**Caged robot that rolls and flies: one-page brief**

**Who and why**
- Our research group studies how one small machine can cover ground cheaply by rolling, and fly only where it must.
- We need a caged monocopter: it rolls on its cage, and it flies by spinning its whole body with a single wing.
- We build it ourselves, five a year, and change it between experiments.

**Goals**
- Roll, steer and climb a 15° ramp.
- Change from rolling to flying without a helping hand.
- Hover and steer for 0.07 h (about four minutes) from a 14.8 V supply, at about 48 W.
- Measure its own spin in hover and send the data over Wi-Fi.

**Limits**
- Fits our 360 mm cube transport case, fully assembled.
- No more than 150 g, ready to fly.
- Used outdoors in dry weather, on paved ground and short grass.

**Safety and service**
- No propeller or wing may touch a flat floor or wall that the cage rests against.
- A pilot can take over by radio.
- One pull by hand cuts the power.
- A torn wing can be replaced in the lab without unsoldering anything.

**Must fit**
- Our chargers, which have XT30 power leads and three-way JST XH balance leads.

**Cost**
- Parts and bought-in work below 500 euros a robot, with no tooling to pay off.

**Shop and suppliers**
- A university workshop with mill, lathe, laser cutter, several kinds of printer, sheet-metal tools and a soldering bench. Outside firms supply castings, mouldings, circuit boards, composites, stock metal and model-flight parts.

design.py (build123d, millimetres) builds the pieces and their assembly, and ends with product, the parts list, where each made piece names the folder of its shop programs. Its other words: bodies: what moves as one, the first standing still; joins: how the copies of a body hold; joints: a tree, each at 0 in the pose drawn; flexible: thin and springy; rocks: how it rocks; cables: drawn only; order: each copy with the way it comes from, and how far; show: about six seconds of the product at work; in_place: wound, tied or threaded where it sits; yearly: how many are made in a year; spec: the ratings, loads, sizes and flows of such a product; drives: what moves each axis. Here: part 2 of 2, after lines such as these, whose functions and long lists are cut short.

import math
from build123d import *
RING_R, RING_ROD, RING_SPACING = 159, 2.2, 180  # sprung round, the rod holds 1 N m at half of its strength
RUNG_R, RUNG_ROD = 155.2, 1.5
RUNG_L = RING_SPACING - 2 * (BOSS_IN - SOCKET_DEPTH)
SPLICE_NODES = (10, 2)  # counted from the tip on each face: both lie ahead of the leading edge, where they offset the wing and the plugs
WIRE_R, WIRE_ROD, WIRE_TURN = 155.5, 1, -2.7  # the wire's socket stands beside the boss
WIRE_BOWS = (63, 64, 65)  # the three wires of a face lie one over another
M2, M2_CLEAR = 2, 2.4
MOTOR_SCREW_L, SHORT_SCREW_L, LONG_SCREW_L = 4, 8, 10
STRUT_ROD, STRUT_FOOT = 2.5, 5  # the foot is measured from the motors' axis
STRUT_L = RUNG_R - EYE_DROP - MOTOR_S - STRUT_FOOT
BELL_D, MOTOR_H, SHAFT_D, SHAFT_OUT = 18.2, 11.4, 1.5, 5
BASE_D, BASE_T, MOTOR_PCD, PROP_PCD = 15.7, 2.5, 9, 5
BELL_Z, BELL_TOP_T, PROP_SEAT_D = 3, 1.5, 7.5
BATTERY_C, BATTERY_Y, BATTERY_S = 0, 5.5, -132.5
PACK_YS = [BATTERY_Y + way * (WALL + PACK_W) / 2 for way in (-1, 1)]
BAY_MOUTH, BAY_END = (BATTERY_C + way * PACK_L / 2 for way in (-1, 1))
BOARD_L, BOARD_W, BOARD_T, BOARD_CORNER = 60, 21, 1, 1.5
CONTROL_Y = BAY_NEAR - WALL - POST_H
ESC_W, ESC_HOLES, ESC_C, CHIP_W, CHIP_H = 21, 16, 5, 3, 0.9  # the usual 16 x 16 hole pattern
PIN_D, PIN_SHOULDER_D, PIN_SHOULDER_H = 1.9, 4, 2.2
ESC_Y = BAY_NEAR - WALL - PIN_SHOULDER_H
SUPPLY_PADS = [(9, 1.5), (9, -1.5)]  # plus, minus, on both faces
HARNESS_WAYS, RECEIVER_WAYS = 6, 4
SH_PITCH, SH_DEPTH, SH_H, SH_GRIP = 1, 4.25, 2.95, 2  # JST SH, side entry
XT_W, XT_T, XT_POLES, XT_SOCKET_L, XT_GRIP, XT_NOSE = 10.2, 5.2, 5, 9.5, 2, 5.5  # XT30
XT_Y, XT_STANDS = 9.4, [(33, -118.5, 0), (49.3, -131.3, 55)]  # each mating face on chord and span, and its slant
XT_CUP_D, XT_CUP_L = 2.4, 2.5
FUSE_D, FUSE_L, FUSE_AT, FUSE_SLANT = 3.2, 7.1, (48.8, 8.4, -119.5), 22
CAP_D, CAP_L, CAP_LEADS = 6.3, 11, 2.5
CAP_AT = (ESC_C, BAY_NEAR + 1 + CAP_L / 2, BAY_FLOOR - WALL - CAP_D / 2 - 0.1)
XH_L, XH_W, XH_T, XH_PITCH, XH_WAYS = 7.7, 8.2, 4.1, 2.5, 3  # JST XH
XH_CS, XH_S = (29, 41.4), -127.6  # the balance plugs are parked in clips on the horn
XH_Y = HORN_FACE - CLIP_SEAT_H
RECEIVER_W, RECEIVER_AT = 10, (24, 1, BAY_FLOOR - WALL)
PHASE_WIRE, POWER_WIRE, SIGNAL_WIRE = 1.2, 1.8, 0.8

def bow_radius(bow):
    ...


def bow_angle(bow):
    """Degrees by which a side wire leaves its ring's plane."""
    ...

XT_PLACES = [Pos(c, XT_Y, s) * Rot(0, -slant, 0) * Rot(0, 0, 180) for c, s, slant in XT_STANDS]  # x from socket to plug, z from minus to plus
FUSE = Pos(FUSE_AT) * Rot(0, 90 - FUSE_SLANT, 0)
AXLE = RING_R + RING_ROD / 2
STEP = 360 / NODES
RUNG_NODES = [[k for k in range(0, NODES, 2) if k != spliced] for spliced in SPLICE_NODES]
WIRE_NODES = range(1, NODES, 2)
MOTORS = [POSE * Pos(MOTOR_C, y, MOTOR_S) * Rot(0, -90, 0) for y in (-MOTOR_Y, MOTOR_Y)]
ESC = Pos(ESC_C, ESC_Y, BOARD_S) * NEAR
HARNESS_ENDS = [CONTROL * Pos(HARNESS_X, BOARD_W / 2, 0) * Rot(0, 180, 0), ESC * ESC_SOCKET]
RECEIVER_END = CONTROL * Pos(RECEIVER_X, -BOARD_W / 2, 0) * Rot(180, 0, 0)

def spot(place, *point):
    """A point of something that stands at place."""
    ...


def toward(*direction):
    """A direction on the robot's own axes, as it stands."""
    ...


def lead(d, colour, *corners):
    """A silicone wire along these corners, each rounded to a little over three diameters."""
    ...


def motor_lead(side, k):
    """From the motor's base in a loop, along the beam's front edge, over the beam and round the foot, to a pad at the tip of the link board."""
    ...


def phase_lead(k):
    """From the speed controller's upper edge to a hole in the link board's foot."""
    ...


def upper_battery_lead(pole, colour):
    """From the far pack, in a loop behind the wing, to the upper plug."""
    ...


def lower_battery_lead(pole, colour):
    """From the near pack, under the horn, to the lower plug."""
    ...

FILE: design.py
def supply_lead(pole, colour):
    """Plus from the upper socket, minus from the lower one: out of the block's far side, under the horn and between the posts to the speed controller."""
    cup = spot(XT_PLACES[pole < 0], -XT_SOCKET_L - XT_CUP_L / 2, -XT_CUP_D / 2, pole * XT_POLES / 2)
    pad = spot(ESC, *SUPPLY_PADS[pole < 0], BOARD_T + POWER_WIRE / 2)
    c, s, behind = sum(XH_CS) / 2, BATTERY_S - 2.3 + pole, XT_Y + 8
    return lead(POWER_WIRE, colour, cup, (cup.X, behind, cup.Z), (c, behind, s), (c, -3, s), (c - 1, pad.Y, pad.Z), pad)


def fuse_lead(pole):
    """From the upper socket's minus, and from the lower socket's plus."""
    cup = spot(XT_PLACES[pole > 0], -XT_SOCKET_L - XT_CUP_L, 0, pole * XT_POLES / 2)
    return lead(SIGNAL_WIRE, "grey", cup, spot(FUSE, 0, 0, pole * FUSE_L / 2))


def capacitor_lead(pole, colour):
    """Sleeved, through the notch and behind the speed controller's chips, to the back of a supply pad."""
    start = Vector(CAP_AT) + (-pole * CAP_LEADS / 2, -CAP_L / 2, 0)
    pad = spot(ESC, *SUPPLY_PADS[pole < 0], -SIGNAL_WIRE / 2)
    y = ESC_Y + (CHIP_H + PIN_SHOULDER_H) / 2
    return lead(SIGNAL_WIRE, colour, start, (start.X, y, start.Z), (pad.X - 2, y, pad.Z - 2), pad)


def balance_lead(pack, k):
    """From a pack's end to its parked plug; the far pack's is the nearer to the holder."""
    end = Vector(XH_CS[1 - pack] + (k - 1) * XH_PITCH, XH_Y - XH_T / 2, XH_S - XH_L / 2)
    colour = "black" if k else "red"
    if pack:
        start = Vector(BAY_END, PACK_YS[1] + 0.5 + k, BATTERY_S - 2.5)
        return lead(SIGNAL_WIRE, colour, start, (end.X, start.Y, start.Z), (end.X, end.Y, start.Z), end)
    start = Vector(BAY_END, PACK_YS[0] + 2.6 - k, BATTERY_S - 4.8)
    return lead(SIGNAL_WIRE, colour, start, (end.X, start.Y, start.Z), end)


def harness_wire(k, colour):
    """From the control board's upper edge, down across its face, to the speed controller's lower edge."""
    a, b = (spot(end, ((HARNESS_WAYS - 1) / 2 - k) * SH_PITCH, SH_GRIP, SH_H / 2) for end in HARNESS_ENDS)
    y = CONTROL_Y - BOARD_T - 2.8
    return lead(SIGNAL_WIRE, colour, a, a + (0, 0, 2.8), (a.X, y, a.Z + 2.8), (b.X, y, b.Z - 2.8), b + (0, 0, -2.8), b)


def receiver_wire(k, colour):
    b = spot(RECEIVER_END, ((RECEIVER_WAYS - 1) / 2 - k) * SH_PITCH, SH_GRIP, SH_H / 2)
    a = Vector(b.X - 1.5, RECEIVER_AT[1] - RECEIVER_W / 2, RECEIVER_AT[2] - 1.5)
    return lead(SIGNAL_WIRE, colour, a, a + (0, -4, 0), (b.X, a.Y - 7, b.Z - 2.8), b + (0, 0, -2.8), b)


def copies(name, *numbers):
    return [f"{name}-{n}" for n in numbers]


def put(names, *direction, travel=20):
    return {"put": [names] if isinstance(names, str) else names, "from": toward(*direction), "travel": travel}


def along_plug(name, n):
    """It comes in along the axis of power socket n."""
    slant = math.radians(XT_STANDS[n - 1][2])
    return {"put": [name], "path": [toward(-(XT_NOSE + 0.5) * math.cos(slant), 0, -(XT_NOSE + 0.5) * math.sin(slant)), toward(0, 30, 0)]}


def hoop(n):
    """One ring: the rod's ends are glued into the splice, butted at its middle; then the nodes are glued on from inside.
    Both hoops are glued on the same template, where a pin in each node's rung socket sets its place and its turn."""
    rung_nodes = zip(copies("Rung node", *range(5 * n - 4, 5 * n + 1)), RUNG_NODES[n - 1])
    wire_nodes = zip(copies("Wire node", *range(6 * n - 5, 6 * n + 1)), WIRE_NODES)
    nodes = [(f"Splice saddle-{n}", SPLICE_NODES[n - 1]), *rung_nodes, *wire_nodes]
    inward = lambda k: Vector(0, 0, -1).rotate(Axis.Y, k * STEP).rotate(Axis.Z, 180 * (n - 1))
    return {"group": f"hoop {n}", "steps": [{"put": [f"Ring-{n}"]}, {"put": [f"Ring splice-{n}"], "along": f"Ring-{n}"}, *(put(name, *inward(k)) for name, k in nodes)]}


def motor(n):
    return [f"Motor base-{n}", f"Motor stator-{n}", *copies("Motor bearing", 2 * n - 1, 2 * n), f"Motor bell-{n}", f"Motor shaft clip-{n}"]


def carbon(d, length, note="", **more):
    grams = math.pi * d**2 / 4 * length * 1.55e-3
    return {"bought": f"pultruded carbon fibre rod {d} x {length:.0f}{note}", "material": "carbon fibre", "finish": "black plastic", "grams": round(grams, 2), **more}


def side_wire(bow):
    return carbon(WIRE_ROD, 2 * bow_radius(bow) * math.radians(bow_angle(bow)), ", sprung into a bow", flexible=True)


def printed(folder):
    return {"folder": folder, "material": "PA12", "finish": "black plastic"}


def tapped(places, z0, z1):
    return [{"male": False, "d": M2, "pitch": 0.4, "from": [x, y, z0], "to": [x, y, z1]} for x, y in places]


def screw(length):
    return {"bought": f"ISO4762 M2x{length}", "finish": "blackened steel"}


MOTOR = "brushless outrunner motor 1404, 2900 KV, 10 A, sensorless, bearings 2 x 5 x 2.5, shaft end 1.5"
WIRES = ["Outer side wire", "Middle side wire", "Inner side wire"]

product = {
    "name": "Caged rolling and flying monocopter robot",
    "yearly": 5,
    "pieces": {
        "Ring": carbon(RING_ROD, 2 * math.pi * RING_R, ", 1,900 MPa in bending, sprung into a hoop"),
        "Ring splice": {"folder": "ring_splice", "material": "stainless steel 304", "finish": "black paint"},
        "Splice saddle": printed("splice_saddle"),
        "Rung node": printed("rung_node"),
        "Wire node": printed("wire_node"),
        "Rung": carbon(RUNG_ROD, RUNG_L),
        "Inner side wire": side_wire(WIRE_BOWS[0]),
        "Middle side wire": side_wire(WIRE_BOWS[1]),
        "Outer side wire": side_wire(WIRE_BOWS[2]),
        "Wing": {"folder": "wing", "material": "foam", "finish": "white plastic"},
        "Wing stiffener": {"folder": "wing_stiffener", "material": "PET", "finish": "#bcbdc2 plastic"},
        "Wing doubler": {"folder": "wing_doubler", "material": "PET", "finish": "#bcbdc2 plastic"},
        "Warning label": {"bought": "printed polyester label 30 x 20, 'Disarm, then pull one plug, before a hand goes near the propellers'", "material": "PET", "finish": "#e8c020 plastic", "grams": 0.1},
        "Link board": {"folder": "link_board", "material": "FR4", "finish": "black plastic"},  # on both boards the finish is the solder mask
        "Near motor arm": printed("near_motor_arm"),
        "Far motor arm": printed("far_motor_arm"),
        "Arm screw, thread lock": screw(LONG_SCREW_L),
        "Root screw, thread lock": screw(SHORT_SCREW_L),
        "Nut": {"bought": "ISO4032 M2"},
        "Strut": carbon(STRUT_ROD, STRUT_L),
        "Strut eye": printed("strut_eye"),
        "Motor base": {"bought": MOTOR, "material": "aluminium 7075", "finish": "black anodised", "grams": 1.1,
                       "threads": tapped([(p.position.X, p.position.Y) for p in PolarLocations(MOTOR_PCD / 2, 4)], 0, BASE_T)},
        "Motor stator": {"bought": MOTOR, "material": "copper on silicon steel", "finish": "copper", "grams": 3.6},
        "Motor bearing": {"bought": MOTOR, "material": "bearing steel", "finish": "steel", "grams": 0.19},
        "Motor bell": {"bought": MOTOR, "material": "aluminium and steel", "finish": "black anodised", "grams": 4,
                       "threads": tapped([(-PROP_PCD / 2, 0), (PROP_PCD / 2, 0)], MOTOR_H, MOTOR_H - 1 - BELL_TOP_T)},
        "Motor shaft clip": {"bought": MOTOR, "material": "spring steel", "finish": "steel", "grams": 0.01},
        "Motor screw, thread lock": screw(MOTOR_SCREW_L),
        "Red propeller": {"bought": "propeller 3 x 2.5 inch, three blades, left-hand, T-mount", "material": "PC", "finish": "#a8141e plastic", "grams": 1.3},
        "Green propeller": {"bought": "propeller 3 x 2.5 inch, three blades, right-hand, T-mount", "material": "PC", "finish": "#74d83c plastic", "grams": 1.3},
        "Propeller screw, nylon patch": screw(SHORT_SCREW_L),
        "Root holder": printed("root_holder"),
        "Speed controller": {"bought": "dual brushless speed controller, 2 x 12 A, 2S to 4S, reversing, current sensor, holes 16 x 16, JST SH socket", "material": "FR4", "finish": "#1f5a38 plastic", "grams": 2.5},
        "Control board": {"folder": "control_board", "material": "FR4", "finish": "#1f5a38 plastic"},
        "Board screw, thread lock": screw(LONG_SCREW_L),
        "Harness socket": {"bought": "JST SH socket SM06B-SRSS-TB, 6 ways, 1 A", "material": "PA", "finish": "white plastic", "grams": 0.1},
        "Harness plug": {"bought": "JST SH plug SHR-06V-S-B, 6 ways, 1 A", "material": "PBT", "finish": "white plastic", "grams": 0.05},
        "Receiver socket": {"bought": "JST SH socket SM04B-SRSS-TB, 4 ways, 1 A", "material": "PA", "finish": "white plastic", "grams": 0.08},
        "Receiver plug": {"bought": "JST SH plug SHR-04V-S-B, 4 ways, 1 A", "material": "PBT", "finish": "white plastic", "grams": 0.04},
        "Receiver": {"bought": "radio receiver module 2.4 GHz, 5 V, 10 x 10, ceramic aerial", "material": "FR4", "finish": "black plastic", "grams": 0.45},
        "Capacitor": {"bought": "electrolytic capacitor 220 uF 25 V, low ESR, 6.3 x 11", "material": "aluminium", "finish": "black plastic", "grams": 0.6},
        "Power socket": {"bought": "XT30U-M connector, 15 A, 30 A peak", "material": "PA", "finish": "#d8402c plastic", "grams": 0.7},
        "Fuse": {"bought": "axial fuse 15 A 32 V, 3.2 x 7.1", "material": "ceramic", "finish": "green plastic", "grams": 0.2},
        "Battery": {"bought": "lithium polymer battery pack 2S, 7.4 V, 0.3 Ah, 75 C", "material": "lithium polymer", "finish": "#dcdcd8 plastic", "grams": 19.5},
        "Battery plug": {"bought": "XT30U-F connector, 15 A, 30 A peak, sleeved", "material": "PA", "finish": "#d8402c plastic", "grams": 0.8},
        "Balance plug": {"bought": "JST XH plug XHP-3, 3 ways", "material": "PA", "finish": "white plastic", "grams": 0.15},
        "Battery tie": {"bought": "releasable cable tie 2.5 x 160, nylon", "material": "pa66", "finish": "natural white nylon", "grams": 0.35, "flexible": True},
    },
    "bodies": {
        "frame": ["Ring-1"],
        "red rotor": ["Motor bell-1", "Motor shaft clip-1", "Red propeller-1", *copies("Propeller screw, nylon patch", 1, 2)],
        "green rotor": ["Motor bell-2", "Motor shaft clip-2", "Green propeller-1", *copies("Propeller screw, nylon patch", 3, 4)],
    },
    "joins": [
        # All of the cage is glued with thickened epoxy, on sanded faces.
        *([f"Ring splice-{n}", f"{piece}-{n}", "glue"] for n in (1, 2) for piece in ("Ring", "Splice saddle")),
        *([f"{kind}-{k + 1}", f"Ring-{k // count + 1}", "glue"] for kind, count in (("Rung node", 5), ("Wire node", 6)) for k in range(2 * count)),
        *([f"Rung-{k + 1}", f"Rung node-{node}", "glue"] for k in range(5) for node in (k + 1, 6 + -k % 5)),
        *(["Rung-6", f"Splice saddle-{n}", "glue"] for n in (1, 2)),
        *([f"{wire}-{face + 1}", f"Wire node-{6 * face + k + end}", "glue"] for k, wire in enumerate(WIRES) for face in (0, 1) for end in (1, 4)),
        *([f"Strut-{k}", other, "glue"] for k, arm in zip((1, 2, 3), ("Near", "Near", "Far")) for other in (f"{arm} motor arm-1", f"Strut eye-{k}")),
        *([eye, "Rung-1", "glue"] for eye in copies("Strut eye", 1, 2, 3)),
        ["Root holder-1", "Rung-4", "glue"],
        ["Link board-1", "Wing-1", "glue"],
        ["Wing stiffener-1", "Wing-1", "glue"],
        ["Wing doubler-1", "Wing-1", "glue"],
        ["Warning label-1", "Wing-1", "glue"],
        ["Harness socket-1", "Control board-1", "solder"],
        ["Receiver socket-1", "Control board-1", "solder"],
        # The plugs are held by their sprung contacts and pull out by hand
        ["Harness plug-1", "Harness socket-1", "press"],
        ["Harness plug-2", "Speed controller-1", "press"],
        ["Receiver plug-1", "Receiver socket-1", "press"],
        *([f"Battery plug-{n}", f"Power socket-{n}", "press"] for n in (1, 2)),
        # Neutral-cure silicone, which peels off for a repair; sockets and fuse are potted in epoxy.
        *([piece, "Root holder-1", "glue"] for piece in ("Speed controller-1", "Receiver-1", "Capacitor-1", "Power socket-1", "Power socket-2", "Fuse-1")),
        *([f"{piece}-{n}", "Root holder-1", "snap"] for piece in ("Battery", "Balance plug") for n in (1, 2)),
        *(["Battery tie-1", piece, "tie"] for piece in ("Battery-1", "Battery-2", "Control board-1")),
    ],
    "joints": [{"name": f"{colour} propeller", "type": "hinge", "on": "frame", "moves": f"{colour} rotor", "at": list(place.position), "axis": toward(-1, 0, 0)}
               for colour, place in zip(("red", "green"), MOTORS)],
    # 3.3 mN m an ampere: 3.7 A lasting, 6 A at full throttle; 32,000 rpm under the propeller's load
    "drives": [{"joint": f"{colour} propeller", "by": [f"Motor stator-{n}", f"Motor bell-{n}"], "rated": 0.012, "peak": 0.02, "speed": 192000}
               for n, colour in ((1, "red"), (2, "green"))],
    # By estimate it hovers on the lower propeller (26,600 rpm, 0.011 N m), spinning at 76 rad/s with the wing pitched 35 degrees; wing and propeller each carry half of it.
    "rocks": {"axis": [0, 1, 0], "centre": [0, 0, AXLE], "range": [-360, 360]},  # it rolls on without end, and it also steers and flies
    # Rails
    #   14.8 V, 12 A peak: two packs of 7.4 V in series, an XT30 each (either is the disconnect), a 15 A fuse between them, 20 AWG leads to the speed controller and its capacitor.
    #   14.8 V, 0.3 A: the speed controller's battery pin, harness, control board.
    #   5 V, 0.5 A: step-down converter on the control board, for the receiver and for 3.3 V, 0.35 A (radio module, gyroscope, accelerometer, magnetometer).
    # Loads and inputs
    #   Green motor: bridge A of the speed controller, three phase leads, link board tracks 1 to 3, motor leads. Red motor: bridge B, tracks 4 to 6.
    #   Harness: ground, 14.8 V, ground, battery current, throttle A, throttle B. Receiver: 5 V, ground and a serial pair, in its own four wires.
    #   The arming button on the control board takes 4 N, and arms when held for two seconds; both bridges stop when disarmed or when the throttle signal fails.
    #   Flight packs have no cut-off of their own. The control board reads their voltage; warning, landing and disarming at 13.2 V are left to the firmware
    "cables": [
        *(motor_lead(side, k) for side in (-1, 1) for k in range(3)),
        *(phase_lead(k) for k in range(6)),
        *(run(pole, colour) for run in (upper_battery_lead, lower_battery_lead, supply_lead, capacitor_lead) for pole, colour in ((1, "red"), (-1, "black"))),
        *(fuse_lead(pole) for pole in (-1, 1)),
        *(balance_lead(pack, k) for pack in (0, 1) for k in range(XH_WAYS)),
        *(harness_wire(k, colour) for k, colour in enumerate(("black", "#701818", "black", "#8a8a80", "#4a3020", "#8a8a80"))),
        *(receiver_wire(k, colour) for k, colour in enumerate(("black", "#701818", "black", "black"))),
    ],
    "order": [
        hoop(2),
        hoop(1),
        {"group": "control board", "steps": [{"put": ["Control board-1"]}, put(["Harness socket-1", "Receiver socket-1"], 0, 1, 0)]},
        {"group": "root", "steps": [
            {"put": ["Root holder-1"]},
            {"put": copies("Nut", 5, 6), "path": [toward(0, 8, 0), toward(-50, 0, 0)]},
            put("Nut-7", 0, 1, 0, travel=40),
            *(along_plug(f"Power socket-{n}", n) for n in (1, 2)),
            put("Fuse-1", 0, 1, 0),  # it and the supply leads are soldered to the cups from the well's open side
            put(["Capacitor-1", "Speed controller-1"], 0, -1, 0),  # with the capacitor and the six phase leads soldered on
            put("Receiver-1", 0, 0, -1),
            put("@control board", 0, -1, 0),
            put(copies("Board screw, thread lock", 1, 2, 3), 0, -1, 0),
            put("Harness plug-1", 0, 0, 1),
            put(["Harness plug-2", "Receiver plug-1"], 0, 0, -1),
        ]},
        {"group": "panel", "steps": [{"put": ["Wing-1"]}, put(["Wing stiffener-1", "Wing doubler-1"], 0, -1, 0), put("Warning label-1", 0, 1, 0)]},
        {"group": "wing", "steps": [
            {"put": ["Link board-1"]},
            put("Far motor arm-1", 0, 1, 0),
            put("Near motor arm-1", 0, -1, 0),
            put(copies("Nut", 1, 2), 0, 1, 0, travel=10),
            put(copies("Arm screw, thread lock", 1, 2), 0, -1, 0, travel=70),
            put("@root", 0, 0, -1, travel=30),
            put(copies("Root screw, thread lock", 1, 2), 0, -1, 0, travel=30),
            put(copies("Nut", 3, 4), 0, 1, 0),
            put(motor(1), -1, 0, 0),
            put(motor(2), -1, 0, 0),
            {"put": copies("Motor screw, thread lock", 1, 4, 5, 8), "path": [toward(MOTOR_SCREW_L + 0.3, 0, 0), toward(0, 0, 20)]},
            {"put": copies("Motor screw, thread lock", 2, 3, 6, 7), "path": [toward(MOTOR_SCREW_L + 0.3, 0, 0), toward(0, 0, -20)]},
            # All twelve phase leads are soldered now, with both faces of the link board bare. The foam slides in after them, and glue is wicked
            # under the board's edge; a torn wing is sliced off the board and a new one slides in, with every lead and carbon joint left alone.
            put("@panel", 1, 0, 0, travel=70),
            put(copies("Strut", 1, 2, 3), 0, 0, 1, travel=40),
            put(copies("Strut eye", 1, 2, 3), 0, 0, 1),
            put(copies("Rung", 1, 4), 0, -1, 0, travel=RING_SPACING),
        ]},
        {"put": ["@hoop 2"]},
        put("@wing", 0, -1, 0),
        put(copies("Rung", 2, 3, 5, 6), 0, -1, 0),
        put("@hoop 1", 0, -1, 0),  # with slow epoxy: the rungs' tips are led in one after another, before any of them sets
        *({"put": copies(wire, 1, 2), "in_place": "threaded"} for wire in WIRES[::-1]),  # each is bowed by hand and sprung into its two sockets
        put(["Red propeller-1", "Green propeller-1"], -1, 0, 0),
        put(copies("Propeller screw, nylon patch", 1, 2, 3, 4), -1, 0, 0),
        put(copies("Battery", 1, 2), -1, 0, 0, travel=50),
        {"put": ["Battery tie-1"], "in_place": "tied"},
        {"put": copies("Balance plug", 1, 2), "path": [toward(0, -7, 0), toward(0, 0, 20)]},
        *(along_plug(f"Battery plug-{n}", n) for n in (1, 2)),
    ],
    "show": [
        {"move": {"red propeller": -1440, "green propeller": 1440}, "seconds": 1.5, "steady": True},
        {"move": {"red propeller": -4320, "green propeller": 4320, "rock": -360}, "seconds": 3},
        {"move": {"red propeller": -1440, "green propeller": 1440, "rock": 0}, "seconds": 3},
    ],
    # The watts are an estimate for hovering and steering, and the run time follows from them on four fifths of the packs; rolling takes far less.
    "spec": {"grams": 124, "volts": 14.8, "watts": 48, "run_hours": 0.07, "use": "outdoor"},
}
